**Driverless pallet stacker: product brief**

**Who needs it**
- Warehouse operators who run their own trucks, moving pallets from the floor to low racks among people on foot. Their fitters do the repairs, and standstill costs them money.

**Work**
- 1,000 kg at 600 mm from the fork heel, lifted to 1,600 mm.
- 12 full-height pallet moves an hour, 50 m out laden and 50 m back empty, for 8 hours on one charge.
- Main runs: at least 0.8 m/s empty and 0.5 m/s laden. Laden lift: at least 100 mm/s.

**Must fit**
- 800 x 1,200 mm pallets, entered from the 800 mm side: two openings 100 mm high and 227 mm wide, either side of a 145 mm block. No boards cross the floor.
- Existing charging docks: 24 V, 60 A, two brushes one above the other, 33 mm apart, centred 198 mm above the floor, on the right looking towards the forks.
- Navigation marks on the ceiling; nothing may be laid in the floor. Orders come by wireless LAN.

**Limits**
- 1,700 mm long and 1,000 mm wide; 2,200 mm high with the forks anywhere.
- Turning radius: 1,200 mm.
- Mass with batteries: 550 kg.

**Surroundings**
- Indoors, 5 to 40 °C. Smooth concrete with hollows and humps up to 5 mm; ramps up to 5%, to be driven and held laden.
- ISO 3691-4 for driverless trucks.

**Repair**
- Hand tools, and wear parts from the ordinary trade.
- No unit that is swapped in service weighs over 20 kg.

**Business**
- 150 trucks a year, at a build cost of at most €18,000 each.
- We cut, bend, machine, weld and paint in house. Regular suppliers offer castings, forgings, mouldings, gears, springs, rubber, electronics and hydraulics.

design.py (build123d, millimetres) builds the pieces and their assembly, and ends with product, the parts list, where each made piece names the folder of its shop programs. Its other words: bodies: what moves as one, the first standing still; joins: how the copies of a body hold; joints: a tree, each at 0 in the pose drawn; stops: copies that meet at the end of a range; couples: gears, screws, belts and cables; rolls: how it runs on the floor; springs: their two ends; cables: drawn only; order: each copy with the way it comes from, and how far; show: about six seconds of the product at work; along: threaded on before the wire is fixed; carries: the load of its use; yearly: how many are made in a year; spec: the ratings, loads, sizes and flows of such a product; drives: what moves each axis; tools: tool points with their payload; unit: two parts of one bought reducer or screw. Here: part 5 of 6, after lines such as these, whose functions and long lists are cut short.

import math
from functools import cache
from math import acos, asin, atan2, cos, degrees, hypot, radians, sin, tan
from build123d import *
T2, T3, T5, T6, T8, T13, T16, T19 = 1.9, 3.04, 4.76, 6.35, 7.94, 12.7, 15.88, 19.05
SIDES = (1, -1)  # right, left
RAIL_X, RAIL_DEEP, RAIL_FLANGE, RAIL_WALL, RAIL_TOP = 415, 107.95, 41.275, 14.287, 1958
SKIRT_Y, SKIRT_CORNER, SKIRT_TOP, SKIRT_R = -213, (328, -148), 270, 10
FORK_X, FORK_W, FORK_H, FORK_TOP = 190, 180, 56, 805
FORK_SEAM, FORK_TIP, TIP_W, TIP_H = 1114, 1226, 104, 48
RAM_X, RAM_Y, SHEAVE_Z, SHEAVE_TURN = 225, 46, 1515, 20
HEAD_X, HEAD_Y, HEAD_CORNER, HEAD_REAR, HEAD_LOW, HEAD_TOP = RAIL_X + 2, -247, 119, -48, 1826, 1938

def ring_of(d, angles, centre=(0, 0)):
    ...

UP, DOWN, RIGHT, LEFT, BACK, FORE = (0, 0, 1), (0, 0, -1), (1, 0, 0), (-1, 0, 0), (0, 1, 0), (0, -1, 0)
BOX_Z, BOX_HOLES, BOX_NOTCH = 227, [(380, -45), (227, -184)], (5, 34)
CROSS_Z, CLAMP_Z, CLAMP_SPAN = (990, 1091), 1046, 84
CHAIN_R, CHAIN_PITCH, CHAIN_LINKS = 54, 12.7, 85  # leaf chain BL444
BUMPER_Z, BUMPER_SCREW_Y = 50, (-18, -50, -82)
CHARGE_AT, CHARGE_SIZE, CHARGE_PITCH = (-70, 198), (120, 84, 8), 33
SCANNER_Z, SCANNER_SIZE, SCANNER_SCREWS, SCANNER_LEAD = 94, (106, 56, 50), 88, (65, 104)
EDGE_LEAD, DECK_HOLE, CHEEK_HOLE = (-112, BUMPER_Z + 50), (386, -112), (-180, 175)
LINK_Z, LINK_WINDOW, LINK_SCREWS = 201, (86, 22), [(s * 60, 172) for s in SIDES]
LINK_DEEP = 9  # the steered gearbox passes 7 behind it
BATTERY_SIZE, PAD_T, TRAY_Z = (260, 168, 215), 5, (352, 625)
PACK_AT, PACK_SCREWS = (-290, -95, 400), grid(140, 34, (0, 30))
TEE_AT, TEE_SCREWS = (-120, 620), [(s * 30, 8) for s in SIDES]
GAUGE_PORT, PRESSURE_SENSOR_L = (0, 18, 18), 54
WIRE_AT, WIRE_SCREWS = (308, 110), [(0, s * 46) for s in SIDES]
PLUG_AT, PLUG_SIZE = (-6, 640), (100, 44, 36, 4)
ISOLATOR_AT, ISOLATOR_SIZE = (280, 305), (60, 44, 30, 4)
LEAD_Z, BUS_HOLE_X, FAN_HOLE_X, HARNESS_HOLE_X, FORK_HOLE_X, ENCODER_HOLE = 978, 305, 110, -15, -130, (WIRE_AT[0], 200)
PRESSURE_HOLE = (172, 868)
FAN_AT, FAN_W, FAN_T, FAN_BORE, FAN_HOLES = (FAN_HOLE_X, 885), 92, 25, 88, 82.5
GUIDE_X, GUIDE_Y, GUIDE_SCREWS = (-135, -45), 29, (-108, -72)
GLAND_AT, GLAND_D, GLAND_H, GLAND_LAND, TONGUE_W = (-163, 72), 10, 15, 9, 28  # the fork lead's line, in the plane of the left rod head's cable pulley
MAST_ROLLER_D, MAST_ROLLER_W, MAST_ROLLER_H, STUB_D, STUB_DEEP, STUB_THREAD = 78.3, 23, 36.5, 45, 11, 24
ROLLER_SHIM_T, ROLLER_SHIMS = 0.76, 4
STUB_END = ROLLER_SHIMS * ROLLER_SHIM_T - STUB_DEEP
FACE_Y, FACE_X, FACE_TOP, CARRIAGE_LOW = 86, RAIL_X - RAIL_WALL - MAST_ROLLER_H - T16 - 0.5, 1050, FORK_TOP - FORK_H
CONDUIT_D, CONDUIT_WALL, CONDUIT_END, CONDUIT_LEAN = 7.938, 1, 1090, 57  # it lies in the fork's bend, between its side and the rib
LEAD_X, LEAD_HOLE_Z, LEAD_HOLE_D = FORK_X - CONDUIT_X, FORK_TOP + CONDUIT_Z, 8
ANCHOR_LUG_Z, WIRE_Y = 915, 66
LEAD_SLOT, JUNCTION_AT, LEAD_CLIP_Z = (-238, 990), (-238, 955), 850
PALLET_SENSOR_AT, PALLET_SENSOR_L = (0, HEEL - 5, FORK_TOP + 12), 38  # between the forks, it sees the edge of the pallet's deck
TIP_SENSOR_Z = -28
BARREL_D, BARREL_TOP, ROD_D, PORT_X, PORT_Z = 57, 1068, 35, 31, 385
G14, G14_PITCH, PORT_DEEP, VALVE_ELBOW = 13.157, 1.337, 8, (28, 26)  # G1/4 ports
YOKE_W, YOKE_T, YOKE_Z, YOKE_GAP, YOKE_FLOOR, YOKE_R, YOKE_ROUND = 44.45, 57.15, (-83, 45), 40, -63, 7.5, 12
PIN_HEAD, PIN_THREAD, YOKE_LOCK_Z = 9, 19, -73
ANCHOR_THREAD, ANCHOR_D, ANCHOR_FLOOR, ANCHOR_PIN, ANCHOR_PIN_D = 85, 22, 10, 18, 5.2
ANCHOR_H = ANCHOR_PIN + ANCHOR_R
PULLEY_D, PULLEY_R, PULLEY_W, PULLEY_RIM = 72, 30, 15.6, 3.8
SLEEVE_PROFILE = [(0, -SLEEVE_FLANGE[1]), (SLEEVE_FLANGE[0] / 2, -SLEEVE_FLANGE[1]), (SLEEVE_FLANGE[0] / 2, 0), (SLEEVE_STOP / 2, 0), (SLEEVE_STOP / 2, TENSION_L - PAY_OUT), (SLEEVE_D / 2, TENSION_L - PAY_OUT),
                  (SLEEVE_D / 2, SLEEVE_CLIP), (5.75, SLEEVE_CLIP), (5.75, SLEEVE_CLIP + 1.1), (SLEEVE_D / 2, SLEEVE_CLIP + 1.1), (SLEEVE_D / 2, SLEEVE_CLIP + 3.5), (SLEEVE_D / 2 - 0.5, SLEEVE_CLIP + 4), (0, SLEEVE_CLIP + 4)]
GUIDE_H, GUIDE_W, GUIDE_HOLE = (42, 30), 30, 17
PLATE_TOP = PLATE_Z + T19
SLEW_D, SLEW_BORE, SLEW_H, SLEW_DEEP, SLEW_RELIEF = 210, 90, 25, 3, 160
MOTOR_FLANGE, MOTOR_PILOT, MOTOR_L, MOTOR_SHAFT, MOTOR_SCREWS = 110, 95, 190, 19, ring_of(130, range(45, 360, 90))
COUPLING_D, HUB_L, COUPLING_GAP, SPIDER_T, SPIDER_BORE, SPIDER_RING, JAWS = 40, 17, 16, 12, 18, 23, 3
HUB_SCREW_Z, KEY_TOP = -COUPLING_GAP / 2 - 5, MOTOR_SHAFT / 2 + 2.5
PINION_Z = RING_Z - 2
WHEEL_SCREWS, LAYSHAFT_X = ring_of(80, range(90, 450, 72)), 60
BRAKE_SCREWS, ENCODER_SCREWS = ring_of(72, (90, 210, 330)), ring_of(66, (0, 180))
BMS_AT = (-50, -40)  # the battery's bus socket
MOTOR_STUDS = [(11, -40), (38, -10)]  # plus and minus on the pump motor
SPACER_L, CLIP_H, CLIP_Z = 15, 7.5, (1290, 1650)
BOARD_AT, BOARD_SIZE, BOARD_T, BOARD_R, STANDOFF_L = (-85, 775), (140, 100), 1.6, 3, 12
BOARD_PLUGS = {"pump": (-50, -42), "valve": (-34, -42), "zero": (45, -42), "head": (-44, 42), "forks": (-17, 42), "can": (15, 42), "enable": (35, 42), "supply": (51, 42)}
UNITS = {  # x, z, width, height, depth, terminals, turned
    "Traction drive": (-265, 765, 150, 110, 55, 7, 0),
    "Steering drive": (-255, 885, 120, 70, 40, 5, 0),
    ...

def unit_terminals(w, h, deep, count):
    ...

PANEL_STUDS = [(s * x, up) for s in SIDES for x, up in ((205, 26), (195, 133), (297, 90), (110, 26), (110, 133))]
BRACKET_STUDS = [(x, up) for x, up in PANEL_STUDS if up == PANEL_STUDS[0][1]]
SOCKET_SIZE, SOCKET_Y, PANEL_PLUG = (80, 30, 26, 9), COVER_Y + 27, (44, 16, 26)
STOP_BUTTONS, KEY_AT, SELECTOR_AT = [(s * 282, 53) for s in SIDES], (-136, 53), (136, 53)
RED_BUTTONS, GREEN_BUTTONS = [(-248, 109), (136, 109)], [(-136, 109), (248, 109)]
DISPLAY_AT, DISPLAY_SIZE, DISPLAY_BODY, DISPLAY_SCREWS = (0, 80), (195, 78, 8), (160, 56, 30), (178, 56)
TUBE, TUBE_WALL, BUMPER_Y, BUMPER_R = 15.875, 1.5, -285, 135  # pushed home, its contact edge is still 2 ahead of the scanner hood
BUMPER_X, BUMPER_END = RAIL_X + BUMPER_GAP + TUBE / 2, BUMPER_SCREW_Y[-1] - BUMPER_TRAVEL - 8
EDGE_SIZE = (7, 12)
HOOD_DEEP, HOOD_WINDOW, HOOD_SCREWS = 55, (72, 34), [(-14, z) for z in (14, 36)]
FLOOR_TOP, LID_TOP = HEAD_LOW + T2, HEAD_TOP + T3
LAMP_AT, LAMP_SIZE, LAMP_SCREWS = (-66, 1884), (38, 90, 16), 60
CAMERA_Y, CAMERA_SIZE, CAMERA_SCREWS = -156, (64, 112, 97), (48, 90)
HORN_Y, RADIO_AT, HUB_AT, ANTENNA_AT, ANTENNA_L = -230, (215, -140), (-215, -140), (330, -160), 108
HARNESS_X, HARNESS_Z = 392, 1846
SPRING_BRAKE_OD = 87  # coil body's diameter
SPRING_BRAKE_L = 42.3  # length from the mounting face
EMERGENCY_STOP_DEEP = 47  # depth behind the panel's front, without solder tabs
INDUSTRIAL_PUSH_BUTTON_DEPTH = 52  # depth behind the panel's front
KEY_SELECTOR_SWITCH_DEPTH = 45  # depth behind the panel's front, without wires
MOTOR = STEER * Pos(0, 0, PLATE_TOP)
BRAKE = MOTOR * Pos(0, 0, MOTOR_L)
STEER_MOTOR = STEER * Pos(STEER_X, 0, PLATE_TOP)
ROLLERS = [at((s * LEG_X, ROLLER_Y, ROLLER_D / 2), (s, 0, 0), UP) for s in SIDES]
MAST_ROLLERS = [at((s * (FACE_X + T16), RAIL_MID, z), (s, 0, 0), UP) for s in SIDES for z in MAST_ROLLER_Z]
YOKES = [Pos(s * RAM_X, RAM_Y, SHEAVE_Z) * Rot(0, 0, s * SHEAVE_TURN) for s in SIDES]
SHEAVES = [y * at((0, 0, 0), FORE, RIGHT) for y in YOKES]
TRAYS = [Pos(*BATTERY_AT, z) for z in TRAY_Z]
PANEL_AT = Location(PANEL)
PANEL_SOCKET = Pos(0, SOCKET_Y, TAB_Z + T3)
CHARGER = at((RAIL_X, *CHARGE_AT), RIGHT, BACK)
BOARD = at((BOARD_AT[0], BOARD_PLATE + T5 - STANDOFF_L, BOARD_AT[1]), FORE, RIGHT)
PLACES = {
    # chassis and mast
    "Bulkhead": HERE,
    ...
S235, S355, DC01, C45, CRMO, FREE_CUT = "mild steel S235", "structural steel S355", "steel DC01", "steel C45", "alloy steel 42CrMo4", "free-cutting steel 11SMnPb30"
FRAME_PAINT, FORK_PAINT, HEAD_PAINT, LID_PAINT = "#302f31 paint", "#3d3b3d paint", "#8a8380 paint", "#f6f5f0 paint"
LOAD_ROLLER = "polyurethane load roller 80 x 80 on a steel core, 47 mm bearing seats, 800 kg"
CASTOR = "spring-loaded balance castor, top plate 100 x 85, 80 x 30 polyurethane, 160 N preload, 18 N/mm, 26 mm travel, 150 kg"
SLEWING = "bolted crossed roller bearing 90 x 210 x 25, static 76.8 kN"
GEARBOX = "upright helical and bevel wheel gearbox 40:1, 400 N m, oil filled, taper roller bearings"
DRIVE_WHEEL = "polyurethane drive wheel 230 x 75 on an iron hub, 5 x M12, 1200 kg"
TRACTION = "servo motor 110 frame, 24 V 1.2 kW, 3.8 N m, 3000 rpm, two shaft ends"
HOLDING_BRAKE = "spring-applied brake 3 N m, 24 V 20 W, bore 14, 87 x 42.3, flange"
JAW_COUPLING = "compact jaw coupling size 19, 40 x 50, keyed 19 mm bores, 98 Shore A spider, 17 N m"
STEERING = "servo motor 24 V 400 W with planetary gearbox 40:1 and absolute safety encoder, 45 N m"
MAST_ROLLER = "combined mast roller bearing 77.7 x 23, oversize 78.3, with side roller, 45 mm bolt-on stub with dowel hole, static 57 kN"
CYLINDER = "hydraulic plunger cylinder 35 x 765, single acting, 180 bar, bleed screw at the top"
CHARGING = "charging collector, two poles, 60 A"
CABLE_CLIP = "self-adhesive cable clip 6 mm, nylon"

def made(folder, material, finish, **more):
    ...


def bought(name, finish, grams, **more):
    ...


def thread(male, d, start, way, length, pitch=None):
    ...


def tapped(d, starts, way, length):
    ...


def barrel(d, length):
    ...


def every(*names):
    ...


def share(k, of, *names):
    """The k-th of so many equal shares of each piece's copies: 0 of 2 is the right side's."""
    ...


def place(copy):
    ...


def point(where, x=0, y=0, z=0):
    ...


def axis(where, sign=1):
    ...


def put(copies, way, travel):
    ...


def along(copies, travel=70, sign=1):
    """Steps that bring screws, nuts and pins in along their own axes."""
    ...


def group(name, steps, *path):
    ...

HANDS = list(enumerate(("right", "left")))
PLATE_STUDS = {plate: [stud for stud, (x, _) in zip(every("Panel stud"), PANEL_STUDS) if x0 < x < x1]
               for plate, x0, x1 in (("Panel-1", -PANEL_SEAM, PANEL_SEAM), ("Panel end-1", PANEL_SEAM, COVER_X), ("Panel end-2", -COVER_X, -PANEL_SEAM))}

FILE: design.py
order = [
    put("Bulkhead-1", UP, 10),
    put(every("Mast rail right", "Mast rail left"), BACK, 50),
    put(every("Leg"), DOWN, 60),
    put(every("Cheek"), FORE, 300),
    put(every("Cylinder foot"), UP, 50),
    put("Skirt-1", FORE, 250),
    put(every("Deck"), UP, 160),
    put(every("Box top"), UP, 80),
    put("Skirt rim-1", UP, 60),
    put(every("Seat bar"), UP, 50),
    put("Cross member-1", BACK, 130),
    put(every("Anchor shelf", "Tension lug"), BACK, 100),
    put("Top tie-1", FORE, 50),
    put(every("Cover lug"), FORE, 50),
    put(every("Roller cheek"), BACK, 100),
    put(every("Leg nose"), BACK, 50),
]
for k, hand in HANDS:
    steps = [put(share(k, 2, "Load roller core", "Load roller tyre"), UP, 10)]
    steps += [put([f"Roller bearing {ring}-{2 * k + end + 1}" for ring in ("outer", "inner")], axis(ROLLERS[k], 2 * end - 1), 30) for end in (0, 1)]
    order += group(f"{hand} load roller", steps + along(share(k, 2, "Roller spacer"), 20), (0, 0, 100))
order += [*along(every("Roller axle"), 130, -1), *along(every("Roller circlip"), 20)]
for k, hand in HANDS:
    castor = put(share(k, 2, "Castor plate", "Castor stem", "Castor spring", "Castor fork", "Castor wheel"), UP, 10)
    order += group(f"{hand} castor", [castor, *[put(shim, UP, 60) for shim in share(k, 2, "Castor shim")]], (0, 0, -180))
order += along(every("Castor screw"), 130)
order += [put("Data link-1", BACK, 30), *along(every("Link screw"))]
order += group("drive unit", [
    put("Drive plate-1", UP, 10),
    put(every("Slewing outer ring", "Slewing inner ring"), DOWN, 40), *along(every("Outer ring screw")),
    put("Ring gear-1", DOWN, 40), *along(every("Ring gear screw")),
    put("Gear cover-1", LEFT, 100), *along(every("Gear cover screw")),
    *group("gearbox", [put(every("Gearbox housing", "Gearbox input", "Gearbox layshaft", "Gearbox output"), UP, 10), put("Coupling hub-1", UP, 30), *along(["Hub set screw-1"], 15), put("Coupling spider-1", UP, 20)], (0, 0, -80)), *along(every("Gearbox screw")),
    put(every("Drive wheel hub", "Drive wheel tyre"), LEFT, 150), *along(every("Wheel bolt")),
], (0, 0, 2), (0, 450, 0)) + along(every("Plate dowel"), 45) + along(every("Drive plate screw"))
order += [{"put": [copy], "path": [[way, 0, 0], [0, 0, 200]]} for copy, way in (("Zero switch-1", 105), ("Zero switch nut-1", 60))]
order += group("steering motor", [put(every("Steering motor", "Steering shaft"), UP, 10), put("Pinion-1", DOWN, 40), put("Pinion washer-1", DOWN, 20), *along(every("Pinion screw"))], (0, 0, 100))
order += [
    *along(every("Steering screw"), 30),
    *group("traction motor", [put(every("Traction stator", "Traction rotor"), UP, 10), put("Coupling hub-2", DOWN, 30), *along(["Hub set screw-2"], 15)], (0, 0, 60)), *along(every("Motor screw"), MOTOR_L + 30),
    put(every("Brake body", "Brake plate", "Brake disc"), UP, 90), *along(every("Brake screw")), put("Traction encoder-1", UP, 40), *along(every("Encoder plate screw"), 30),
    put("Wheel guard-1", BACK, 100), *along(every("Wheel guard screw"), 30),
    put(every("Bulkhead grommet", "Cable clip"), FORE, 30), put("Charge isolator-1", FORE, 60), *along(every("Isolator screw")),
    put("Fan-1", BACK, 50), *along(every("Fan screw")), *group("hose tee", [put("Hose tee-1", UP, 10), *along(every("Pressure sensor"), 20)], (0, 50, 0)), *along(every("Tee screw")),
    put("Height encoder-1", BACK, 50), *along(every("Encoder screw")),
    put(every("Limit switch"), FORE, 40), put(every("Limit switch nut"), FORE, 40),
    *[step for k, hand in HANDS for step in group(f"{hand} cylinder", [put(share(k, 2, "Cylinder barrel", "Cylinder rod"), UP, 10), *along(share(k, 2, "Burst valve", "Port plug"), 20)], (0, 0, 12), (0, 150, 0))],
    *along(every("Clamp washer"), 20), *along(every("Clamp bolt")),
    put("Cable bracket-1", UP, 50), *along(every("Bracket screw")), *along(every("Guide grommet"), 15), *along(every("Lead bush"), 20),
    *group("lead tensioner", [put("Tension sleeve-1", UP, 10), *along(every("Lead gland"), 20), put("Tension spring-1", UP, 120)], (0, 0, -50), (0, 100, 0)), *along(every("Sleeve circlip"), 20),
]
for anchor, nut in zip(every("Chain anchor"), every("Anchor lock nut")):
    order += [{"group": anchor + " with its nut", "steps": [put(anchor, UP, 10), put(nut, DOWN, ANCHOR_THREAD + 10)]}]
order += [put(f"@{anchor} with its nut", UP, ANCHOR_THREAD) for anchor in share(0, 2, "Chain anchor")]
order += group("carriage", [
    put("Carriage plate-1", UP, 10), put("Side plate right-1", RIGHT, 40), put("Side plate left-1", LEFT, 40), put(every("Anchor lug"), FORE, 100),
    put(every("Heel plate"), BACK, 50), put(every("Fork"), BACK, 50), put(every("Lead conduit"), DOWN, 70), put(every("Fork rib"), DOWN, 70), put(every("Tip plate"), BACK, 50), put(every("Tip band"), DOWN, 60),
    *along(every("Stub dowel"), 30), *[step for k in range(ROLLER_SHIMS) for step in along(share(k, ROLLER_SHIMS, "Roller shim"), 30)],
    *[put(share(k, 4, "Mast roller stub", "Mast roller ring"), axis(r), 30) for k, r in enumerate(MAST_ROLLERS)], *along(every("Mast roller screw")),
    put(every("Tip sensor", "Pallet sensor"), BACK, 60), put("Pallet sensor nut-1", BACK, 30), {"put": every("Tip sensor nut"), "path": [[0, -50, 0], [0, 0, -50]]}, put("Junction box-1", BACK, 30), *along(every("Junction screw")), put(every("Lead clip"), FORE, 20),
    *[put(f"@{anchor} with its nut", UP, 50) for anchor in share(1, 2, "Chain anchor")], *along(every("Anchor nut"), 25),
], (0, 0, RAIL_TOP - CARRIAGE_LOW + 20))
for k, hand in HANDS:
    order += group(f"{hand} end stop", [put(f"Stop screw-{k + 1}", UP, 10), put(f"End stop-{k + 1}", (SIDES[k], 0, 0), 40)], (-50 * SIDES[k], 0, 0))

for k, hand in HANDS:
    way, n = axis(SHEAVES[k]), k + 1
    order += group(f"{hand} rod head", [
        put(f"Yoke-{n}", UP, 10),
        *group(f"{hand} sheave", [put(f"Sheave-{n}", UP, 10), *[put([f"Sheave bearing {ring}-{2 * k + end}" for ring in ("outer", "inner")], way, 50) for end in (1, 2)], put(f"Bore circlip-{n}", way, 20),
                                  *along(share(k, 2, "Sheave spacer"), 20)], (0, 0, 130)),
        put(f"Chain guard-{n}", UP, 120), *along(every("Lead keeper") * k, 30), *along(share(k, 2, "Guard screw")),
        *along([f"Sheave axle-{n}"], 80, -1), *along([f"Sheave circlip-{n}"], 20),
    ], (0, 0, 40))
order += [
    *along(every("Yoke set screw"), 20), *along(["Cable pulley-1"], 30), *along(["Pulley screw-1"], 40),
    *[{"put": [pin], "path": [[32 * v for v in axis(place(pin))], [0, 0, 200]]} for pin in every("Anchor pin")],  # the chains are laid over the sheaves and pinned
    {"put": every("Split pin"), "in_place": "opened"},
    put("Power pack-1", UP, 260), *along(every("Pack screw")),
]
for k in range(len(TRAYS)):
    order += [put(share(k, 2, "Battery tray"), FORE, 220), *along(share(k, 2, "Tray screw")), put(share(k, 2, "Battery pad", "Tray pad"), UP, 60), {"put": share(k, 2, "Battery"), "path": [[0, 0, 30], [0, -220, 0]]},
              *group(f"strap {k + 1}", [put(share(k, 2, "Battery strap"), UP, 10), put(share(k, 2, "Strap pad"), DOWN, 30)], (0, 0, 4), (0, -220, 0)), *along(share(k, 2, "Strap screw"))]
order += [put("Battery plug-1", FORE, 200), *along(every("Plug screw")), put(every("Plate spacer"), FORE, 30)]
order += group("electrical plate", [
    put("Board plate-1", UP, 10), put(every("Standoff"), BACK, 20), put(every(*UNITS), FORE, 80), *along(every("Unit screw")), put("Interface board-1", FORE, 40), *along(every("Board screw")),
], (0, -220, 0)) + along(every("Board plate screw"))
order += [
    put(every("Charging plate", "Charging strip"), RIGHT, 40), *along(every("Charging screw")),
    put("Scanner-1", FORE, 30), *along(every("Scanner screw")), put("Scanner hood-1", FORE, 70), *along(every("Hood screw")),
    *group("bumper", [put("Bumper-1", UP, 10), put(every("Slide bar"), BACK, 40), put(every("Bumper stay"), BACK, 20), *along(every("Stay screw"), 30), put("Safety edge-1", UP, 20), put(every("Bumper spring"), BACK, 90), put(every("Stay washer"), BACK, 30)], (0, -320, 0)),
    *along(every("Bumper screw")),
]
OUT, IN = axis(PANEL_AT), axis(PANEL_AT, -1)
BRACKET_NUTS = [nut for nut, stud in zip(every("Panel nut"), PANEL_STUDS) if stud in BRACKET_STUDS]
cap = group("cap", [
    put("Cap-1", UP, 10),
    *[step for plate, studs in PLATE_STUDS.items()
      for step in group(plate + " with its studs", [put(plate, OUT, 10), put(studs, OUT, 20)] + [put(every("Display nut"), IN, 20)] * (plate == "Panel-1"), [40 * v for v in OUT])],
    *along([nut for nut in every("Panel nut") if nut not in BRACKET_NUTS], 20),
    put(every("Display", "Display screen", "Display light bar"), OUT, 50), *along(every("Display screw")),
    put(every("Stop disc"), OUT, 20),
    *[put(share(k, 2, "Stop button body", "Stop button head"), OUT, 40) for k in range(2)],
    *[put(pair, OUT, 40) for pair in map(list, zip(every("Button barrel"), every("Red button", "Green button")))],
    put(every("Key switch head", "Key switch lock"), OUT, 40), put(every("Selector head", "Selector knob"), OUT, 40),
    put(every("Stop button nut", "Button nut", "Key switch nut", "Selector nut"), IN, 30),
    put(every("Stop button contacts", "Button blocks", "Key switch contacts", "Selector contacts"), IN, 30),
], [120 * v for v in OUT])
# The hood is wired on the bench, up to its socket. It is plugged in while it stands 250 forward, and then pushed home.
order += group("hood", [
    put("Cover-1", UP, 10), put("Hood bracket-1", BACK, 80), put("Filter mat-1", BACK, 50), put(every("Panel socket", "Panel plug"), BACK, 60), *along(every("Socket screw"), 15), *cap, *along(BRACKET_NUTS, 15),
], (0, -250, 0)) + [*along(every("Cover screw")), put(every("Cap washer"), UP, 30), *along(every("Cap screw"))]
order += [
    *[step for k, hand in HANDS for step in group(f"{hand} guard post", [put(f"Guard post-{k + 1}", UP, 10), put(share(k, 2, "Post nut"), BACK, 20)], (60 * SIDES[k], 0, 0))],
    *along(every("Post screw")), *group("guard", [put("Guard pane-1", UP, 10), put("Guard sill-1", BACK, 20)], (0, -80, 0)), put(every("Pane washer"), FORE, 20), *along(every("Pane screw")),
    *group("top housing", [
        put("Head housing-1", UP, 10), *group("head floor", [put("Head floor-1", UP, 10), put(every("Floor nut"), DOWN, 20)], (0, 0, -130)),
        *along(every("Lamp"), 30), *[{"put": share(k, 2, "Lamp screw"), "path": [[-20 * s, 0, 0], [0, -40, 0], [0, 0, 130]]} for k, s in enumerate(SIDES)], put(every("Grommet"), BACK, 20),
        put("Antenna-1", DOWN, 30), put("Antenna nut-1", UP, 20), put(every("Camera", "Camera light"), UP, 130), put(every("Horn", "Radio", "Distribution box"), UP, 130), *along(every("Floor screw")),
        put("Lid strip-1", UP, 20), *group("lid", [put("Lid-1", UP, 10), put(every("Lid nut"), DOWN, 20)], (0, 0, 30)),
        *[put(share(k, 2, "Hinge fixed leaf", "Hinge moving leaf"), UP, 20) for k in range(2)], *along(every("Hinge screw", "Lid screw")),
    ], (0, -170, 0)),
    *along(every("Ear screw")),
]


def stop_at(body, where, way):
    return [body, [round(v, 2) for v in where], [round(v, 4) for v in Vector(*way).normalized()]]


def over_wheel(body, yoke, y, radius, out):
    """Half a turn over a sheave, from its inner to its outer side."""
    turn = Location((0, 0, 0), yoke.orientation)
    return [stop_at(body, point(yoke, -out * radius * cos(a), y, radius * sin(a)), point(turn, out * sin(a), 0, cos(a))) for a in map(radians, range(0, 181, 45))]


def route(d, corners, body="frame"):
    """Straight runs between corners, which are rounded to over three diameters. A coordinate given as _ stays as it was."""
    path = []
    for corner in corners:
        path.append(Vector(*[v if v is not _ else tuple(path[-1])[k] for k, v in enumerate(corner)]))
    ways = [(b - a).normalized() for a, b in zip(path, path[1:])]
    stops = [(path[0], ways[0])]
    for corner, before, after in zip(path[1:], ways, ways[1:]):
        back = 3.2 * d * tan(radians(before.get_angle(after)) / 2)
        stops += [(corner - before * back, before), (corner + after * back, after)]
    return [stop_at(body, *stop) for stop in stops + [(path[-1], ways[-1])]]


def cable(d, finish, *corners, body="frame"):
    return {"d": d, "finish": finish, "through": route(d, corners, body)}


def patch(d, finish, a, lane, *rest):
    """From a terminal out to the plane y = lane, past the corners (x, z) in it, and in to the other terminal."""
    *via, b = rest
    return cable(d, finish, a, (_, lane, _), *[(x, _, z) for x, z in via], (b[0], _, b[2]), b)


def terminal(name, k):
    return point(PLACES[name][0], *unit_terminals(*(UNITS[name][2:6] if name in UNITS else PLUG_SIZE))[k])


def to_terminal(b, lane):
    return (b[0], lane, b[2]), b


def panel_lead(xy, deep, clear, k):
    """From the back of a device on the panel to a terminal of the hood's socket."""
    start, end = Vector(point(PANEL_AT, *xy, -deep)), point(PANEL_SOCKET, *unit_terminals(*SOCKET_SIZE)[k])
    across = [(end[0], _, _)] * (abs(end[0] - start.X) > 1)
    return cable(3, SIGNAL, start, start + Vector(IN) * clear, *across, (_, -160, end[2] + 14), (_, end[1], _), end)


def service_loop(k, *rest):
    """From the hood's plug down and up again, so the hood comes 300 forward before it is unplugged."""
    x, y, z = point(place("Panel plug-1"), 10 * (k - 1), PANEL_PLUG[2])
    return cable(4, SIGNAL, (x, y, z), (_, y + 14, _), (_, _, 812), (_, -172 - 7 * k, 785), (_, _, 640), (-66 - 6 * k, _, _), (_, _, 830), (_, -132, 856 - 5 * k), *rest)


def from_relay(k, lane, *rest):
    """Down from the safety relay and along the top of the upper battery."""
    return patch(4, SIGNAL, RELAY_T[k], lane, (_, 872), *rest)


def up_the_mast(s):
    """Up behind the guard post and into the top housing."""
    return [(s * HARNESS_X, -CLIP_H, 1220), (_, _, 1700), (_, -22, 1780), (_, _, HARNESS_Z), (_, -100, _)]


def from_scanner(side, *rest):
    """Through the skirt and the right cheek, and up beside the batteries."""
    return [(SCANNER_LEAD[0], SKIRT_Y, SCANNER_LEAD[1] + side), (_, -196, _), (125 - side, _, _), (150 - side, CHEEK_HOLE[0], CHEEK_HOLE[1] + side), (230, _, _), (300, -135 + side, 195), (_, _, 275), (358 + side, -166 + side, 335), *rest]


def tip_lead(s):
    """From the junction box through the carriage plate's window, down its front, and through the conduit to the fork's tip."""
    z = 922 - 3 * s
    return cable(4, SIGNAL, (JUNCTION_AT[0] - s * 10, JUNCTION_Y, JUNCTION_AT[1] - 15), (_, _, z), (s * 50, _, _), (_, FACE_Y - CLIP_H, _), (s * LEAD_X, _, _), (_, _, 830), (_, FACE_Y - 14, 815), (_, _, LEAD_HOLE_Z), (_, CONDUIT_END + 15, _),
                 (s * FORK_X, FORK_TIP - 75, FORK_TOP + TIP_SENSOR_Z), (_, FORK_TIP - 48, _), body="carriage")


_ = None
PLUS, MINUS, MOTOR_LEAD, SIGNAL, BUS, HOSE = "red rubber", "black rubber", "orange rubber", "grey rubber", "violet rubber", "black rubber"
CHAIN_D = 12  # leaf chain BL444, drawn round
TRACTION_T, STEERING_T, COMPUTER_T, CONTACTOR_T, FUSE_T, BRANCH_T, CONVERTER_T, RELAY_T = ([terminal(name, k) for k in range(unit[5])] for name, unit in UNITS.items())
PLUG_T = [terminal("Battery plug", k) for k in range(4)]
SOCKET = {name: point(BOARD, x, y, BOARD_T + 9) for name, (x, y) in BOARD_PLUGS.items()}
LOW_PLUS, LOW_MINUS, HIGH_PLUS, HIGH_MINUS = (point(tray, x, 45, T3 + BATTERY_SIZE[2] + 15) for tray in TRAYS for x in (-100, 100))
LOW_BUS, HIGH_BUS = (point(tray, *BMS_AT, T3 + BATTERY_SIZE[2] + 5) for tray in TRAYS)
ISOLATOR_T = [point(place("Charge isolator-1"), *t) for t in unit_terminals(*ISOLATOR_SIZE)]
PACK = Pos(*PACK_AT)
PUMP_PLUS, PUMP_MINUS = point(PACK, -11, -76, 222), point(PACK, *MOTOR_STUDS[1], 257)
VALVE_MOUTHS = [point(valve, 0, *VALVE_ELBOW[::-1]) for valve in PLACES["Burst valve"]]
JUNCTION_Y, PULLEY_Y, EDGE_X = FACE_Y + T16 + 8, YOKE_T / 2 + PIN_HEAD + 8, BUMPER_X + TUBE / 2 + EDGE_SIZE[0] / 2

# Rails
#   24 V traction: two LiFePO4 batteries of 12.8 V 150 Ah in series, 250 A fuse, 350 A battery plug, 400 A main contactor; 50 mm2; it floats, with no pole on the frame
#     225 A with all three motors at their rating, 370 A for the drives' 2 s peak; 3.8 kWh give a mean of 430 W for 8 h
#     branch fuses: pump 160 A on 35 mm2, traction drive 125 A on 25 mm2, steering drive 40 A on 6 mm2
#   charging: 60 A (0.4 C) through 10 mm2 and the isolator, which keeps both bare strips off the battery while no charger drives them;
#     each battery watches its own cells and their temperature, and reports over CAN
#   24 V control: 10 A fuse, 1.5 mm2, DC converter, 6 A, which the key switch turns on; feeds the computer, the safety relay, the interface board and the fan
#   three safe outputs of the safety relay, from the control rail, 24 V 2 A each, on two channels, read back and timed one by one:
#     lift: the board's pump and valve outputs; brake: its coil directly, both poles, with a suppressor; contactor: the main contactor's coil
#   5 V: the board's own regulator, 0.5 A; the traction drive gives its encoder 5 V, 0.2 A
# Loads and inputs
#   traction motor, 70 A, 180 A peak: traction drive, 3 x 16 mm2; its encoder: traction drive and safety relay, 8 cores each
#   steering motor, 25 A, 60 A peak, with its encoder: steering drive, hybrid cable 3 x 4 mm2; the drive's torque-off lead takes the steering angle to the safety relay
#   pump motor, 130 A: plus through the pack's contactor and its link, minus from the motor's own stud
#   that contactor's coil (0.5 A) and the lowering valve (0.8 A): board outputs, 2 cores each; brake (0.8 A): safety relay, 2 cores
#   fan, 0.13 A: converter; it draws air in through the cover's vents and blows it out through the top of the bulkhead
#   low switch (it sees the carriage only with the forks under 0.4 m) and pressure sensor: safety relay, two channels each
#   fork tip sensors and pallet sensor: safety relay, through the fork lead, 5 cores round a strain cord; the board reads the tip sensors too
#   zero switch and top limit switch: board inputs; lamps and horn: board outputs, through the left mast harness
#   drives, board, safety relay, batteries and height encoder: CAN to the computer; display, three buttons, mode switch and data link: its own inputs
#   radio and camera: powered network cable from the computer, through the right mast harness
#   scanner: its safety outputs and field inputs: safety relay, 12 cores; its warning field: network cable to the computer
# Speeds and ramps
#   The safety relay sets limit, ramp and scanner field from fork height, oil pressure, steering angle and the wheel's speed and direction,
#   and stops the truck if it runs faster. A dead sensor counts as raised and laden. Stops include 50 ms of delay.
#                                       m/s    ramp, m/s2   stop, mm   brake alone, m/s2   wheel skids at   tips at
#     empty (under 20 bar), forks low   0.9    1.2          385        1.7                 2.9              2.2
#     laden, forks low                  0.6    0.5          390        0.64                0.86             2.6
#     laden, forks low, forks first     0.3    0.5          105        0.64                0.86             2.6
#     laden, forks raised               0.15   0.3          45         0.64                0.62             1.28
#     docking, with the short field     0.1    0.3          22, within the bumper's 30
#   Forks first, raised and docking, the empty truck keeps to the same speeds. Skidding is taken forks first, at a friction of 0.6.
#   The full field is 600 long, and the tip sensors see 300. On the level, no ramp is steeper than the brake alone, so a loss of power lengthens no stop.
#   Laden above 0.4 m/s the field is 1,200 long, as the brake alone takes 0.9 m from 0.6 m/s down a 5% slope.
#   The warning field then reaches 1,500, and holds the truck to 0.4 m/s while anything is in it.
#   If the brake closes on the empty truck with raised forks, 0.15 m/s lifts its centre of mass by 1.1 of the 10 that would tip it.
# Stops, all through the safety relay
#   Each stop drops the lift output at once and ramps the traction drive down. At standstill, or as soon as the speed leaves the ramp,
#   the brake output drops and both drives' torque is taken off.
#   scanner and fork tip sensors: the contactor stays in, and the truck starts again by itself 2 s after the way is clear; the warning field slows it first
#   stop buttons and safety edge: the contactor drops with the brake, and the right green button resets them
#   The contactor closes only after its mirror contact has reported it open and its resistor has charged the drives.
# Load
#   Over 20 bar, travel and lifting need the pallet within 20 of the heel; over 125 bar the lift stops. Lowering stays free.
#   Under 6 bar the forks rest on something: the lowering valve shuts before the chains go slack.
cables = [
    # chains and hoses
    *[{"d": CHAIN_D, "finish": "blackened steel", "through": [
        stop_at("frame", point(place(f"Chain anchor-{k + 1}"), z=ANCHOR_H), UP),
        *over_wheel(f"{hand} ram", YOKES[k], 0, CHAIN_R, SIDES[k]),
        stop_at("carriage", point(place(f"Chain anchor-{k + 3}"), z=ANCHOR_H), DOWN)]} for k, hand in HANDS],
    cable(12, HOSE, point(PACK, 69, -30, 30), (-171, _, _), (_, -140, TEE_AT[1]), (TEE_AT[0], -85, _), (_, -28, _)),
    *[cable(12, HOSE, (TEE_AT[0] + s * 14, 18, TEE_AT[1] - 34), (_, _, 535), (*mouth[:2], 465), mouth) for s, mouth in zip(SIDES, VALVE_MOUTHS)],
    # traction rail
    cable(13, MINUS, HIGH_MINUS, (365, _, _), (_, -110, 600), (170, _, _), LOW_PLUS),
    cable(13, MINUS, LOW_MINUS, (270, -40, 600), (70, -28, _), (PLUG_T[3][0], PLUG_T[3][1] - 5, PLUG_T[3][2])),
    cable(13, PLUS, HIGH_PLUS, (60, _, _), (_, -100, FUSE_T[2][2]), *to_terminal(FUSE_T[2], -100)),
    cable(13, PLUS, FUSE_T[1], (_, -116, _), (PLUG_T[1][0] - 4, -106, PLUG_T[1][2] - 14), PLUG_T[1]),
    patch(13, PLUS, PLUG_T[2], -139, CONTACTOR_T[0]),
    patch(13, PLUS, CONTACTOR_T[1], -154, BRANCH_T[3]),
    cable(11, PLUS, BRANCH_T[0], (PUMP_PLUS[0], PUMP_PLUS[1], _), PUMP_PLUS),
    cable(11, MINUS, PLUG_T[0], (-60, -80, 615), (-130, -105, 640), (-175, _, 700), (PUMP_MINUS[0], _, _), PUMP_MINUS),
    cable(9, PLUS, BRANCH_T[2], (_, -132, _), (TRACTION_T[6][0], _, TRACTION_T[6][2]), TRACTION_T[6]),
    cable(9, MINUS, PLUG_T[0], (-50, -130, _), (-150, -134, 690), (-170, _, 770), (TRACTION_T[5][0], _, 800), (_, _, TRACTION_T[5][2]), TRACTION_T[5]),
    patch(5, PLUS, BRANCH_T[1], -92, (-190, 702), (_, 830), STEERING_T[4]),
    patch(5, MINUS, TRACTION_T[5], -100, STEERING_T[3]),
    cable(6.5, PLUS, point(CHARGER, 0, CHARGE_PITCH / 2, -18), (340, _, _), (_, _, 258), (ISOLATOR_T[1][0], -122, _), *to_terminal(ISOLATOR_T[1], -56)),
    cable(6.5, PLUS, ISOLATOR_T[0], (_, -102, _), (380, _, 320), (_, -85, 616), (40, _, _), (PLUG_T[1][0], -75, PLUG_T[1][2]), PLUG_T[1]),
    cable(6.5, MINUS, point(CHARGER, 0, -CHARGE_PITCH / 2, -18), (360, _, _), (ISOLATOR_T[2][0], -82, 204), *to_terminal(ISOLATOR_T[2], -82)),
    cable(6.5, MINUS, ISOLATOR_T[3], (_, -72, _), (354, _, _), (_, LOW_MINUS[1], LOW_MINUS[2]), LOW_MINUS),
    # motors, brake and valves
    cable(14, MOTOR_LEAD, point(MOTOR, -22, -60, 160), (-95, -165, _), (-125, -180, 690), (TRACTION_T[0][0], -172, TRACTION_T[0][2]), TRACTION_T[0]),
    cable(5, SIGNAL, point(BRAKE, 0, -40, SPRING_BRAKE_L + 16), (_, -162, _), (-90, _, 610), (_, _, 765), (TRACTION_T[1][0], -122, _), *to_terminal(TRACTION_T[1], -122)),
    cable(8, MOTOR_LEAD, point(STEER_MOTOR, 0, -44, 185), (-150, -192, _), (_, _, 740), (_, -160, 815), (STEERING_T[0][0], -110, _), *to_terminal(STEERING_T[0], -98)),
    cable(3.2, SIGNAL, point(BRAKE, 0, -SPRING_BRAKE_OD / 2 + 3, 24.7), (_, -134, _), (52, _, _), (_, _, 876), (RELAY_T[12][0], -128, _), *to_terminal(RELAY_T[12], -100)),
    cable(4, SIGNAL, point(PACK, 20, -80, 46), (_, _, 480), (-215, -160, 520), (_, -95, 630), (SOCKET["valve"][0], -80, 680), *to_terminal(SOCKET["valve"], -80)),
    cable(4, SIGNAL, point(PACK, 22, -72, 190), (-222, _, _), (_, -100, 645), (SOCKET["pump"][0], -72, 680), *to_terminal(SOCKET["pump"], -72)),
    # control rail and bus
    patch(3, PLUS, FUSE_T[0], -68, (_, 842), (66, _), (_, 880), CONVERTER_T[0]),
    cable(3, MINUS, PLUG_T[0], (_, -74, _), (-20, _, 660), (_, _, 836), (71, _, _), (_, _, 872), (CONVERTER_T[1][0], _, _), *to_terminal(CONVERTER_T[1], -74)),
    cable(3, SIGNAL, CONVERTER_T[3], (_, -70, _), (FAN_HOLE_X, _, LEAD_Z), (_, FAN_T / 2, _), (_, _, FAN_AT[1] + FAN_W / 2)),
    cable(4, SIGNAL, CONVERTER_T[4], (_, -83, _), (_, _, COMPUTER_T[9][2]), (20, _, _), (0, -90, _), *to_terminal(COMPUTER_T[9], -90)),
    patch(4, SIGNAL, CONVERTER_T[5], -78, (_, 858), (72, _), (50, 828), (0, _), SOCKET["supply"]),
    patch(4, SIGNAL, CONVERTER_T[6], -87, RELAY_T[0]),
    patch(4, BUS, COMPUTER_T[1], -98, (_, 830), (TRACTION_T[4][0], _), TRACTION_T[4]),
    patch(4, BUS, TRACTION_T[2], -104, STEERING_T[1]),
    patch(4, BUS, COMPUTER_T[3], -89, SOCKET["can"]),
    cable(4, BUS, LOW_BUS, (_, _, 594), (62, _, _), (_, _, 864), (HIGH_BUS[0] - 3, _, _), (_, _, HIGH_BUS[2])),
    cable(4, BUS, (HIGH_BUS[0] + 3, *HIGH_BUS[1:]), (_, _, 863), (110, -124, _), *to_terminal(COMPUTER_T[7], -124)),
    # safety relay: computer, board, contactor, and the drives' torque-off inputs
    patch(4, BUS, RELAY_T[1], -92, (_, COMPUTER_T[8][2]), COMPUTER_T[8]),
    from_relay(2, -97, (20, _), SOCKET["enable"]),
    from_relay(3, -102, (SOCKET["forks"][0] + 20, _), SOCKET["forks"]),
    from_relay(4, -114, (50, _), CONTACTOR_T[2]),
    from_relay(5, -109, (CONTACTOR_T[3][0], _), CONTACTOR_T[3]),
    from_relay(6, -119, (-170, _), (TRACTION_T[3][0], 800), TRACTION_T[3]),
    patch(4, SIGNAL, RELAY_T[7], -107, (_, 877), (-180, _), (-215, 845), STEERING_T[2]),
    # and the traction encoder and the pressure sensor
    cable(4, SIGNAL, point(BRAKE, 3, -40, SPRING_BRAKE_L + 16), (_, -140, _), (58, _, _), (_, _, 870), (RELAY_T[13][0], -128, _), *to_terminal(RELAY_T[13], -100)),
    cable(4, SIGNAL, point(place("Pressure sensor-1"), z=PRESSURE_SENSOR_L), (_, _, 715), (PRESSURE_HOLE[0], _, _), (_, _, PRESSURE_HOLE[1]), (_, -66, _), (RELAY_T[15][0], _, _), (_, -96, _), *to_terminal(RELAY_T[15], -96)),
    # panel: nine leads to the hood's socket, and three from its plug
    *[panel_lead(*lead, k) for k, lead in enumerate([
        (STOP_BUTTONS[1], EMERGENCY_STOP_DEEP, 10), (RED_BUTTONS[0], INDUSTRIAL_PUSH_BUTTON_DEPTH, 14), (KEY_AT, KEY_SELECTOR_SWITCH_DEPTH, 16), (GREEN_BUTTONS[0], INDUSTRIAL_PUSH_BUTTON_DEPTH, 10), (DISPLAY_AT, DISPLAY_BODY[2], 20),
        (RED_BUTTONS[1], INDUSTRIAL_PUSH_BUTTON_DEPTH, 10), (SELECTOR_AT, KEY_SELECTOR_SWITCH_DEPTH, 16), (GREEN_BUTTONS[1], INDUSTRIAL_PUSH_BUTTON_DEPTH, 14), (STOP_BUTTONS[0], EMERGENCY_STOP_DEEP, 10)])],
    service_loop(0, (_, -110, COMPUTER_T[5][2]), (COMPUTER_T[5][0], -92, _), COMPUTER_T[5]),
    service_loop(1, (_, -114, _), (40, _, _), (CONVERTER_T[2][0], -90, CONVERTER_T[2][2]), CONVERTER_T[2]),
    service_loop(2, (_, -114, _), (30, -119, 852), (70, _, 858), (RELAY_T[8][0], _, _), (_, -100, RELAY_T[8][2]), RELAY_T[8]),
    # sensors low in the chassis
    cable(4, SIGNAL, *from_scanner(2.5, (_, _, 850), (_, -113, RELAY_T[9][2]), *to_terminal(RELAY_T[9], -113))),
    cable(4, BUS, *from_scanner(-2.5, (_, _, 860), (_, -123, 886), (0, _, _), *to_terminal(COMPUTER_T[4], -123))),
    cable(4, SIGNAL, (-68, SKIRT_Y + T6 + LINK_DEEP / 2, LINK_Z - 20), (-120, _, _), (-150, CHEEK_HOLE[0], _), (-224, _, _), (_, -195, 440), (_, _, 820), (COMPUTER_T[2][0], -110, _), *to_terminal(COMPUTER_T[2], -110)),
    {"d": 3, "finish": SIGNAL, "through": [  # its loop follows the bumper
        stop_at("bumper", (-EDGE_X, BUMPER_END - 8, BUMPER_Z + EDGE_SIZE[1] / 2), UP),
        *route(3, [(-RAIL_X - 4, *EDGE_LEAD), (4 - DECK_HOLE[0], _, _), (_, DECK_HOLE[1], 160), (_, _, 835), (-100, -130, _), (-20, _, 862), (RELAY_T[10][0], _, 866), (_, -105, RELAY_T[10][2]), RELAY_T[10]])]},
    cable(4, SIGNAL, point(place("Zero switch-1"), z=-72), (250, _, _), (_, -150, 275), (346, _, 320), (_, _, 612), (50, _, _), (-10, -120, 705), (SOCKET["zero"][0], -80, SOCKET["zero"][2]), SOCKET["zero"]),
    cable(4, SIGNAL, point(place("Limit switch-1"), z=-48), (_, -58, _), (-385, _, 420), (_, _, 920), (-330, -52, 955), (RELAY_T[14][0], _, _), (_, -92, _), *to_terminal(RELAY_T[14], -92)),
    cable(4, BUS, (WIRE_AT[0], 20, WIRE_AT[1] + 30), (_, _, ENCODER_HOLE[1]), (_, BOX_HOLES[0][1], _), (BOX_HOLES[0][0], _, _), (_, _, 882), (330, -88, _), (20, _, _), (-20, -102, _), *to_terminal(COMPUTER_T[6], -102)),
    {"d": 0.8, "finish": "stainless steel", "through": [stop_at("frame", (WIRE_AT[0], WIRE_Y, WIRE_AT[1] + 40), UP), stop_at("carriage", (WIRE_AT[0], WIRE_Y, ANCHOR_LUG_Z), UP)]},
    # fork lead: a slack loop up to the tensioner's gland, then through the guide bush and over the left ram's pulley, all in the pulley's plane
    {"d": 5, "finish": SIGNAL, "through": [
        *route(5, [RELAY_T[11], (_, -95, _), (_, -82, 964), (-80, _, _), (FORK_HOLE_X, _, LEAD_Z), (_, 24, _), (_, _, 770)]),
        stop_at("lead tensioner", point(place("Lead gland-1"), z=GLAND_H + 60), UP),
        stop_at("lead tensioner", point(place("Lead gland-1"), z=GLAND_H), UP),
        stop_at("lead tensioner", point(place("Tension sleeve-1"), z=SLEEVE_PROFILE[-1][1]), UP),
        stop_at("frame", point(place("Lead bush-1"), z=4), UP),
        *over_wheel("left ram", YOKES[1], PULLEY_Y, PULLEY_R, -1),
        *route(5, [(*point(YOKES[1], -PULLEY_R, PULLEY_Y)[:2], FACE_TOP), (_, _, 1030), (JUNCTION_AT[0], JUNCTION_Y, LEAD_SLOT[1]), (_, _, JUNCTION_AT[1] + 15)], "carriage")]},
    *[tip_lead(s) for s in SIDES],
    cable(4, SIGNAL, point(place("Pallet sensor-1"), z=-PALLET_SENSOR_L), (_, 64, _), (_, FACE_Y - CLIP_H, JUNCTION_AT[1]), (_, JUNCTION_Y + 3, _), (JUNCTION_AT[0] + 25, _, _), body="carriage"),
    # mast harnesses and top housing
    cable(6, SIGNAL, SOCKET["head"], (_, -76, _), (-178, _, _), (_, -62, LEAD_Z - 14), (-60, _, _), (HARNESS_HOLE_X, _, LEAD_Z), (_, GUIDE_Y, _), (_, _, CROSS_Z[1] + GUIDE_HOLE), (GUIDE_X[0] - 21, _, _), (_, -20, _), (-370, _, _),
          *up_the_mast(-1), (-350, HUB_AT[1], _), (HUB_AT[0] - 50, _, _)),
    cable(6, BUS, COMPUTER_T[0], (_, -96, _), (-165, _, 910), (_, -90, 972), (200, _, _), (BUS_HOLE_X, -70, LEAD_Z), (_, 26, _), (_, _, 1105), (350, -CLIP_H, 1160), *up_the_mast(1), (350, RADIO_AT[1] + 20, _), (RADIO_AT[0] + 50, _, _)),
    cable(5, BUS, (RADIO_AT[0] - 50, RADIO_AT[1], HARNESS_Z), (CAMERA_SIZE[0] / 2, _, _)),
    cable(3, MINUS, (RADIO_AT[0] + 50, ANTENNA_AT[1], HARNESS_Z), (290, _, _), (300, _, HARNESS_Z + 20), (ANTENNA_AT[0], _, _), (_, _, HEAD_LOW + 12)),
    cable(4, SIGNAL, (HUB_AT[0], HUB_AT[1] - 40, HARNESS_Z), (_, HORN_Y, _), (-30, _, _)),
    cable(4, SIGNAL, point(place("Limit switch-2"), z=-48), (_, -80, _), (HUB_AT[0] - 30, HUB_AT[1], 1885), (_, _, FLOOR_TOP + 32)),
    *[cable(4, SIGNAL, (s * HEAD_X, *LAMP_AT), (HUB_AT[0] + s * 10, _, _), (_, HUB_AT[1] + 20, _), (_, _, FLOOR_TOP + 32)) for s in SIDES],
]
product = {
    "name": "Driverless pallet stacker",
    "yearly": 150,
    "pieces": {
        "Bulkhead": made("bulkhead", S355, FRAME_PAINT),
        "Mast rail right": made("mast_rail_right", S355, FRAME_PAINT),
        "Mast rail left": made("mast_rail_left", S355, FRAME_PAINT),
        "Cheek": made("cheek", S355, FRAME_PAINT),
        "Leg": made("leg", S355, FORK_PAINT),
        "Skirt": made("skirt", S235, FRAME_PAINT),
        "Skirt rim": made("skirt_rim", S235, FRAME_PAINT),
        "Box top": made("box_top", S355, FRAME_PAINT),
        "Deck": made("deck", S355, FRAME_PAINT),
        "Seat bar": made("seat_bar", S355, FRAME_PAINT),
        "Cylinder foot": made("cylinder_foot", S355, FRAME_PAINT),
        "Cross member": made("cross_member", S355, FRAME_PAINT),
        "Anchor shelf": made("anchor_shelf", S355, FRAME_PAINT),
        "Tension lug": made("tension_lug", S355, FRAME_PAINT),
        "Top tie": made("top_tie", S355, FRAME_PAINT),
        "Cover lug": made("cover_lug", S235, FRAME_PAINT),
        "Roller cheek": made("roller_cheek", S355, FRAME_PAINT),
        "Leg nose": made("leg_nose", S235, FRAME_PAINT),
        "End stop": made("end_stop", C45, "blackened steel"),
        "Load roller core": bought(LOAD_ROLLER, "grey steel", 760, material="mild steel S235"),
        "Load roller tyre": bought(LOAD_ROLLER, "#ee8a3c plastic", 230, material="polyurethane"),
        "Roller bearing outer": {"bought": "BEARING 6204"},
        "Roller bearing inner": {"bought": "BEARING 6204"},
        "Roller spacer": made("roller_spacer", FREE_CUT, "zinc steel"),
        "Roller axle": made("roller_axle", CRMO, "blackened steel"),
        "Roller circlip": bought("shaft circlip DIN 471 20 x 1.2, groove 19 x 1.3", "blackened steel", 1.3, material="spring steel"),
        "Castor plate": bought(CASTOR, "zinc steel", 530, material="zinc steel"),
        "Castor stem": bought(CASTOR, "zinc steel", 290, material="zinc steel"),
        "Castor spring": bought(CASTOR, "blackened steel", 67, material="spring steel"),
        "Castor fork": bought(CASTOR, "zinc steel", 480, material="zinc steel"),
        "Castor wheel": bought(CASTOR, "grey", 170, material="polyurethane"),

        "Castor shim": made("castor_shim", S235, "zinc steel"),
        "Castor screw": {"bought": "ISO4762 M8x25"},
        "Drive plate": made("drive_plate", S355, "zinc steel"),
        "Wheel guard": made("wheel_guard", DC01, FRAME_PAINT),
        "Wheel guard screw": {"bought": "ISO4762 M6x12"},
        "Gear cover": made("gear_cover", DC01, FRAME_PAINT),
        "Gear cover screw": {"bought": "ISO4762 M6x12"},
        "Drive plate screw": {"bought": "ISO4762 M10x35"},
        "Plate dowel": {"bought": "ISO2338 8x36"},
        "Slewing outer ring": bought(SLEWING, "ground steel", 3041, material="bearing steel"),
        "Slewing inner ring": bought(SLEWING, "ground steel", 1859, material="bearing steel", threads=tapped(8, [(x, y, 0) for x, y in ring_of(112, range(0, 360, 30))], UP, SLEW_H)),
        "Outer ring screw": {"bought": "ISO4762 M8x30"},
        "Ring gear": made("ring_gear", CRMO, "blackened steel"),
        "Ring gear screw": {"bought": "ISO4762 M8x30"},
        "Gearbox housing": bought(GEARBOX, "dark grey paint", 10500, material="cast iron"),
        "Gearbox input": bought(GEARBOX, "ground steel", 100, material="case-hardening steel 16MnCr5"),
        "Gearbox layshaft": bought(GEARBOX, "ground steel", 1400, material="case-hardening steel 16MnCr5"),
        "Gearbox output": bought(GEARBOX, "ground steel", 3500, material="case-hardening steel 16MnCr5", threads=tapped(12, [(x, y, 0) for x, y in WHEEL_SCREWS], UP, 14)),
        "Gearbox screw": {"bought": "ISO4762 M10x40"},
        "Drive wheel hub": bought(DRIVE_WHEEL, "dark grey paint", 3900, material="cast iron"),
        "Drive wheel tyre": bought(DRIVE_WHEEL, "#ee8a3c plastic", 1200, material="polyurethane"),
        "Wheel bolt": {"bought": "ISO4017 M12x25"},
        "Traction stator": bought(TRACTION, "black paint", 4600, material="aluminium", threads=tapped(4, [(x, y, MOTOR_L) for x, y in BRAKE_SCREWS], DOWN, 12)),
        "Traction rotor": bought(TRACTION, "ground steel", 2400, material="steel C45"),
        "Coupling hub": bought(JAW_COUPLING, "aluminium", 52, material="aluminium", threads=tapped(5, [(-COUPLING_D / 2, 0, HUB_SCREW_Z)], RIGHT, COUPLING_D / 2 - KEY_TOP)),
        "Hub set screw": {"bought": "ISO4026 M5x8"},
        "Coupling spider": bought(JAW_COUPLING, "red plastic", 8, material="polyurethane"),
        "Motor screw": {"bought": "ISO4762 M8x25"},
        "Brake body": bought(HOLDING_BRAKE, "zinc steel", 876, material="mild steel S235", threads=tapped(3, [(*p, SPRING_BRAKE_L) for p in ENCODER_SCREWS], DOWN, 8)),
        "Brake plate": bought(HOLDING_BRAKE, "nitrided grey steel", 207, material="mild steel S235"),
        "Brake disc": bought(HOLDING_BRAKE, "black linings", 80, material="steel hub, aluminium disc with linings"),
        "Traction encoder": bought("hollow-shaft safety encoder 58 mm, sin/cos, 1024 lines, PL d, 5 V", "black plastic", 220),
        "Brake screw": {"bought": "ISO4762 M4x50"},
        "Encoder plate screw": {"bought": "ISO4762 M3x6"},
        "Steering motor": bought(STEERING, "black paint", 3100, material="aluminium"),
        "Steering shaft": bought(STEERING, "ground steel", 500, material="steel C45", threads=tapped(8, [(0, 0, PINION_Z - PLATE_TOP + 0.5)], UP, 19)),
        "Pinion": made("pinion", CRMO, "blackened steel"),
        "Pinion washer": bought("large or penny washer ISO7093 M8, 24 x 2, zinc steel", "zinc steel", 6),
        "Pinion screw": {"bought": "ISO4762 M8x16"},
        "Steering screw": {"bought": "ISO4762 M6x22"},
        "Zero switch": bought("inductive proximity switch M18 x 1, 24 V, 8 mm", "nickel", 70, threads=barrel(18, 72)),
        "Zero switch nut": bought("sensor lock nut M18 x 1", "nickel", 8, threads=[thread(False, 18, (0, 0, 0), UP, 4, 1)]),
        "Carriage plate": made("carriage_plate", S355, FRAME_PAINT),
        "Side plate right": made("side_plate_right", S355, FRAME_PAINT),
        "Side plate left": made("side_plate_left", S355, FRAME_PAINT),
        "Heel plate": made("heel_plate", S355, FRAME_PAINT),
        "Anchor lug": made("anchor_lug", S355, FRAME_PAINT),
        "Fork": made("fork", S355, FORK_PAINT),
        "Fork rib": made("fork_rib", S355, FORK_PAINT),
        "Lead conduit": made("lead_conduit", S235, FORK_PAINT),
        "Tip plate": made("tip_plate", S235, FORK_PAINT),
        "Tip band": made("tip_band", S235, FORK_PAINT),
        "Stub dowel": {"bought": "ISO2338 6x20"},
        "Roller shim": made("roller_shim", DC01, "blackened steel"),
        "Mast roller stub": bought(MAST_ROLLER, "ground steel", 520, material="bearing steel", threads=tapped(12, [(0, 0, STUB_END)], UP, STUB_THREAD)),
        "Mast roller ring": bought(MAST_ROLLER, "ground steel", 530, material="bearing steel"),
        "Mast roller screw": {"bought": "ISO4762 M12x25"},
        "Tip sensor": bought("photoelectric sensor M18 x 1, diffuse, 24 V", "black plastic", 35, threads=barrel(18, 48)),
        "Tip sensor nut": bought("sensor lock nut M18 x 1", "nickel", 8, threads=[thread(False, 18, (0, 0, 0), UP, 4, 1)]),
        "Pallet sensor": bought("photoelectric sensor M18 x 1, short, background suppression set to 25 mm, 24 V", "black plastic", 30, threads=barrel(18, PALLET_SENSOR_L)),
        "Pallet sensor nut": bought("sensor lock nut M18 x 1", "nickel", 8, threads=[thread(False, 18, (0, 0, 0), UP, 4, 1)]),
        "Junction box": bought("sensor junction box, 4 x M8, 24 V", "black plastic", 45),
        "Junction screw": {"bought": "ISO4762 M4x10"},
        "Lead clip": bought(CABLE_CLIP, "black plastic", 1.5, material="PA6"),
        "Cylinder barrel": bought(CYLINDER, "black paint", 8300, material="structural steel S355", threads=tapped(10, [(s * CLAMP_SPAN / 2, T8 - RAM_Y, CLAMP_Z) for s in SIDES], BACK, 12)
                                  + [thread(False, G14, (s * PORT_X, 0, PORT_Z), (-s, 0, 0), PORT_DEEP + 2, G14_PITCH) for s in SIDES]),
        "Cylinder rod": bought(CYLINDER, "chrome", 7400, material="steel C45", threads=[thread(True, 20, (0, 0, SHEAVE_Z + YOKE_Z[0]), UP, 18)]),
        "Burst valve": bought("hose-burst valve G1/4 with swivel elbow, shuts at 12 l/min, 250 bar", "zinc steel", 85, material="free-cutting steel", threads=[thread(True, G14, (0, 0, 0), DOWN, PORT_DEEP, G14_PITCH)]),
        "Port plug": bought("socket plug G1/4, DIN 906", "zinc steel", 7, material="free-cutting steel", threads=[thread(True, G14, (0, 0, 0), DOWN, PORT_DEEP, G14_PITCH)]),
        "Clamp washer": {"bought": "ISO7089 M10", "finish": "zinc steel"},
        "Clamp bolt": {"bought": "ISO4017 M10x20", "finish": "zinc steel"},
        "Yoke": made("yoke", S355, "blackened steel"),
        "Yoke set screw": {"bought": "ISO4026 M6x12"},
        "Sheave": made("sheave", C45, "#a39f66 zinc steel"),
        "Sheave bearing outer": {"bought": "BEARING 6205"},
        "Sheave bearing inner": {"bought": "BEARING 6205"},
        "Bore circlip": bought("bore circlip DIN 472 52 x 2, groove 55 x 2.15", "blackened steel", 8.8, material="spring steel"),
        "Sheave spacer": made("sheave_spacer", FREE_CUT, "zinc steel"),
        "Sheave axle": made("sheave_axle", CRMO, "blackened steel"),
        "Sheave circlip": bought("shaft circlip DIN 471 25 x 1.2, groove 23.9 x 1.3", "blackened steel", 1.8, material="spring steel"),
        "Chain guard": made("chain_guard", S235, FRAME_PAINT),
        "Guard screw": {"bought": "ISO7380 M5x10", "finish": "blackened steel"},
        "Cable pulley": made("cable_pulley", "acetal (POM)", "white plastic"),
        "Pulley screw": bought("shoulder screw 10 x 16, M8, ISO 7379, 12.9", "blackened steel", 24, material="alloy steel", threads=[thread(True, 8, (0, 0, 0), DOWN, 13)]),
        "Lead keeper": made("lead_keeper", DC01, LID_PAINT),
        "Chain anchor": made("chain_anchor", CRMO, "blackened steel", threads=[thread(True, 12, (0, 0, -4), DOWN, ANCHOR_THREAD - 4)]),
        "Anchor pin": bought("leaf chain connecting pin BL4, 5.09 x 27, hardened, headed, with cross hole", "blackened steel", 4.8, material="alloy steel"),
        "Split pin": bought("opened split pin ISO1234 1.6 x 10, zinc-plated steel", "zinc steel", 0.16, material="mild steel", flexible=True),
        "Anchor lock nut": {"bought": "ISO4035 M12"},
        "Anchor nut": {"bought": "ISO4032 M12"},
        "Cable bracket": made("cable_bracket", DC01, "#6fae62 paint"),
        "Guide grommet": bought("rubber grommet 14 x 10, 2 mm groove", "black rubber", 1.06, material="rubber"),
        "Bracket screw": {"bought": "ISO7380 M5x10"},
        "Lead bush": bought("screw-in cable guide bush M10 x 1, bore 6.5, nylon", "black plastic", 1.2, material="PA6", threads=[thread(True, GLAND_D, (0, 0, 0), DOWN, T13, 1)]),
        "Tension sleeve": made("tension_sleeve", FREE_CUT, "zinc steel"),
        "Tension spring": made("tension_spring", "spring steel", "zinc steel"),
        "Sleeve circlip": bought("shaft circlip DIN 471 12 x 1, groove 11.5 x 1.1", "blackened steel", 0.5, material="spring steel"),
        "Lead gland": bought("brass cable gland M10 x 1, cable 3 to 5 mm", "nickel", 7, material="brass", threads=[thread(True, GLAND_D, (0, 0, 0), DOWN, 6, 1)]),
        "Power pack": bought("hydraulic power pack 24 V 2.2 kW, 7 l/min, 140 bar, 2.4 l tank, with contactor, check, relief and lowering valves, and a pressure-compensated lowering flow regulator of 9 l/min", "black paint", 18000),
        "Pack screw": {"bought": "ISO4762 M8x20"},
        "Hose tee": bought("hydraulic manifold tee G1/4 with gauge port, 250 bar", "zinc steel", 620, threads=[thread(False, G14, GAUGE_PORT, DOWN, PORT_DEEP + 4, G14_PITCH)]),
        "Tee screw": {"bought": "ISO4762 M6x40"},
        "Pressure sensor": bought("safety pressure sensor G1/4, 0 to 250 bar, two 4-20 mA channels, PL d, 24 V", "stainless steel", 60, threads=[thread(True, G14, (0, 0, 0), DOWN, PORT_DEEP, G14_PITCH)]),
        "Height encoder": bought("draw-wire encoder 2 m, CAN, 24 V", "blue plastic", 350),
        "Encoder screw": {"bought": "ISO4762 M6x12"},
        "Limit switch": bought("inductive safety proximity switch M12 x 1, two tested outputs, PL d, 24 V, 4 mm", "nickel", 25, threads=barrel(12, 48)),
        "Limit switch nut": bought("sensor lock nut M12 x 1", "nickel", 4, threads=[thread(False, 12, (0, 0, 0), UP, 4, 1)]),
        "Battery tray": made("battery_tray", S235, FRAME_PAINT),
        "Tray screw": {"bought": "ISO7380 M8x12"},
        "Battery pad": made("battery_pad", "rubber EPDM", "black rubber"),
        "Tray pad": bought("self-adhesive EPDM foam strip 15 x 4 x 140", "black foam", 1.3, material="foam"),
        "Battery": bought("LiFePO4 traction battery 12.8 V 150 Ah, 250 A, with protection circuit, thermistor and CAN, 260 x 168 x 215", "grey plastic", 15000),
        "Battery strap": made("battery_strap", S235, FRAME_PAINT),
        "Strap pad": bought("self-adhesive EPDM foam strip 30 x 8 x 140", "black foam", 5, material="foam"),
        "Strap screw": {"bought": "ISO7380 M6x12"},
        "Board plate": made("board_plate", S235, "zinc steel"),
        "Plate spacer": bought("male-female hexagon standoff M6 x 15 + 10, 10 across flats, steel", "zinc steel", 10, material="free-cutting steel", threads=[thread(True, 6, (0, 0, 0), DOWN, 10), thread(False, 6, (0, 0, SPACER_L), DOWN, 12)]),
        "Board plate screw": {"bought": "ISO4762 M6x12"},
        "Traction drive": bought("servo drive 24 V, 70 A, 180 A peak, CAN, safe torque off, safely limited speed", "black anodised aluminium", 1100),
        "Steering drive": bought("servo drive 24 V, 25 A, 60 A peak, CAN, safe torque off, safe position outputs", "black anodised aluminium", 450),
        "Navigation computer": bought("fanless navigation computer with PLC, 24 V 25 W", "aluminium", 800),
        "Main contactor": bought("DC contactor 24 V coil, 400 A, with mirror contact and precharge resistor", "black plastic", 560),
        "Fuse holder": bought("fuse holder with 250 A main fuse and 10 A control fuse", "black plastic", 140),
        "Branch fuses": bought("fuse block 32 V with three bolt-in fuses, 160 A, 125 A and 40 A", "black plastic", 160),
        "DC converter": bought("stabilising DC converter 24 V to 24 V, 150 W", "aluminium", 250),
        "Safety relay": bought("programmable safety relay 24 V 8 W, PL e, with speed monitor, 4-20 mA and 8.2 kOhm edge inputs, separately timed and tested two-pole 2 A outputs, CAN", "yellow plastic", 520),
        "Unit screw": {"bought": "ISO4762 M4x8"},
        "Battery plug": bought("two-pole battery disconnect connector 350 A", "red plastic", 420),
        "Plug screw": {"bought": "ISO4762 M4x10"},
        "Charge isolator": bought("two-pole solid-state charge isolator 24 V 100 A, reverse blocking, with 80 A fuse", "aluminium", 180),
        "Isolator screw": {"bought": "ISO4762 M4x10"},
        "Fan": bought("axial fan 92 x 92 x 25, 24 V 3 W, 87 m3/h, with finger guard", "black plastic", 110),
        "Fan screw": {"bought": "ISO4762 M4x30"},
        "Bulkhead grommet": bought("rubber grommet 14 x 10, 8 mm groove", "black rubber", 1.6, material="rubber"),
        "Cable clip": bought(CABLE_CLIP, "black plastic", 1.5, material="PA6"),
        "Standoff": {"bought": "STANDOFF M3x12"},
        "Interface board": made("interface_board", "FR4", "green"),
        "Board screw": {"bought": "ISO4762 M3x8"},
        "Data link": bought("infrared data transceiver 24 V", "white plastic", 120, threads=tapped(4, [(x, z - LINK_Z, 0) for x, z in LINK_SCREWS], DOWN, LINK_DEEP - 1.5)),
        "Link screw": {"bought": "ISO7380 M4x12", "finish": "blackened steel"},
        "Scanner": bought("safety scanner 24 V 3 W, safety field up to 2 m, two safety outputs, two-channel inputs that switch its fields, network port", "light grey plastic", 330, threads=[t for s in SIDES for t in tapped(4, [(s * SCANNER_SIZE[0] / 2, *p) for p in HOOD_SCREWS], (-s, 0, 0), 8)]),
        "Scanner screw": {"bought": "ISO4762 M4x14"},
        "Scanner hood": made("scanner_hood", DC01, FRAME_PAINT),
        "Hood screw": {"bought": "ISO7380 M4x8", "finish": "blackened steel"},
        "Charging plate": bought(CHARGING, "#3f7a45 plastic", 90, material="PA6"),
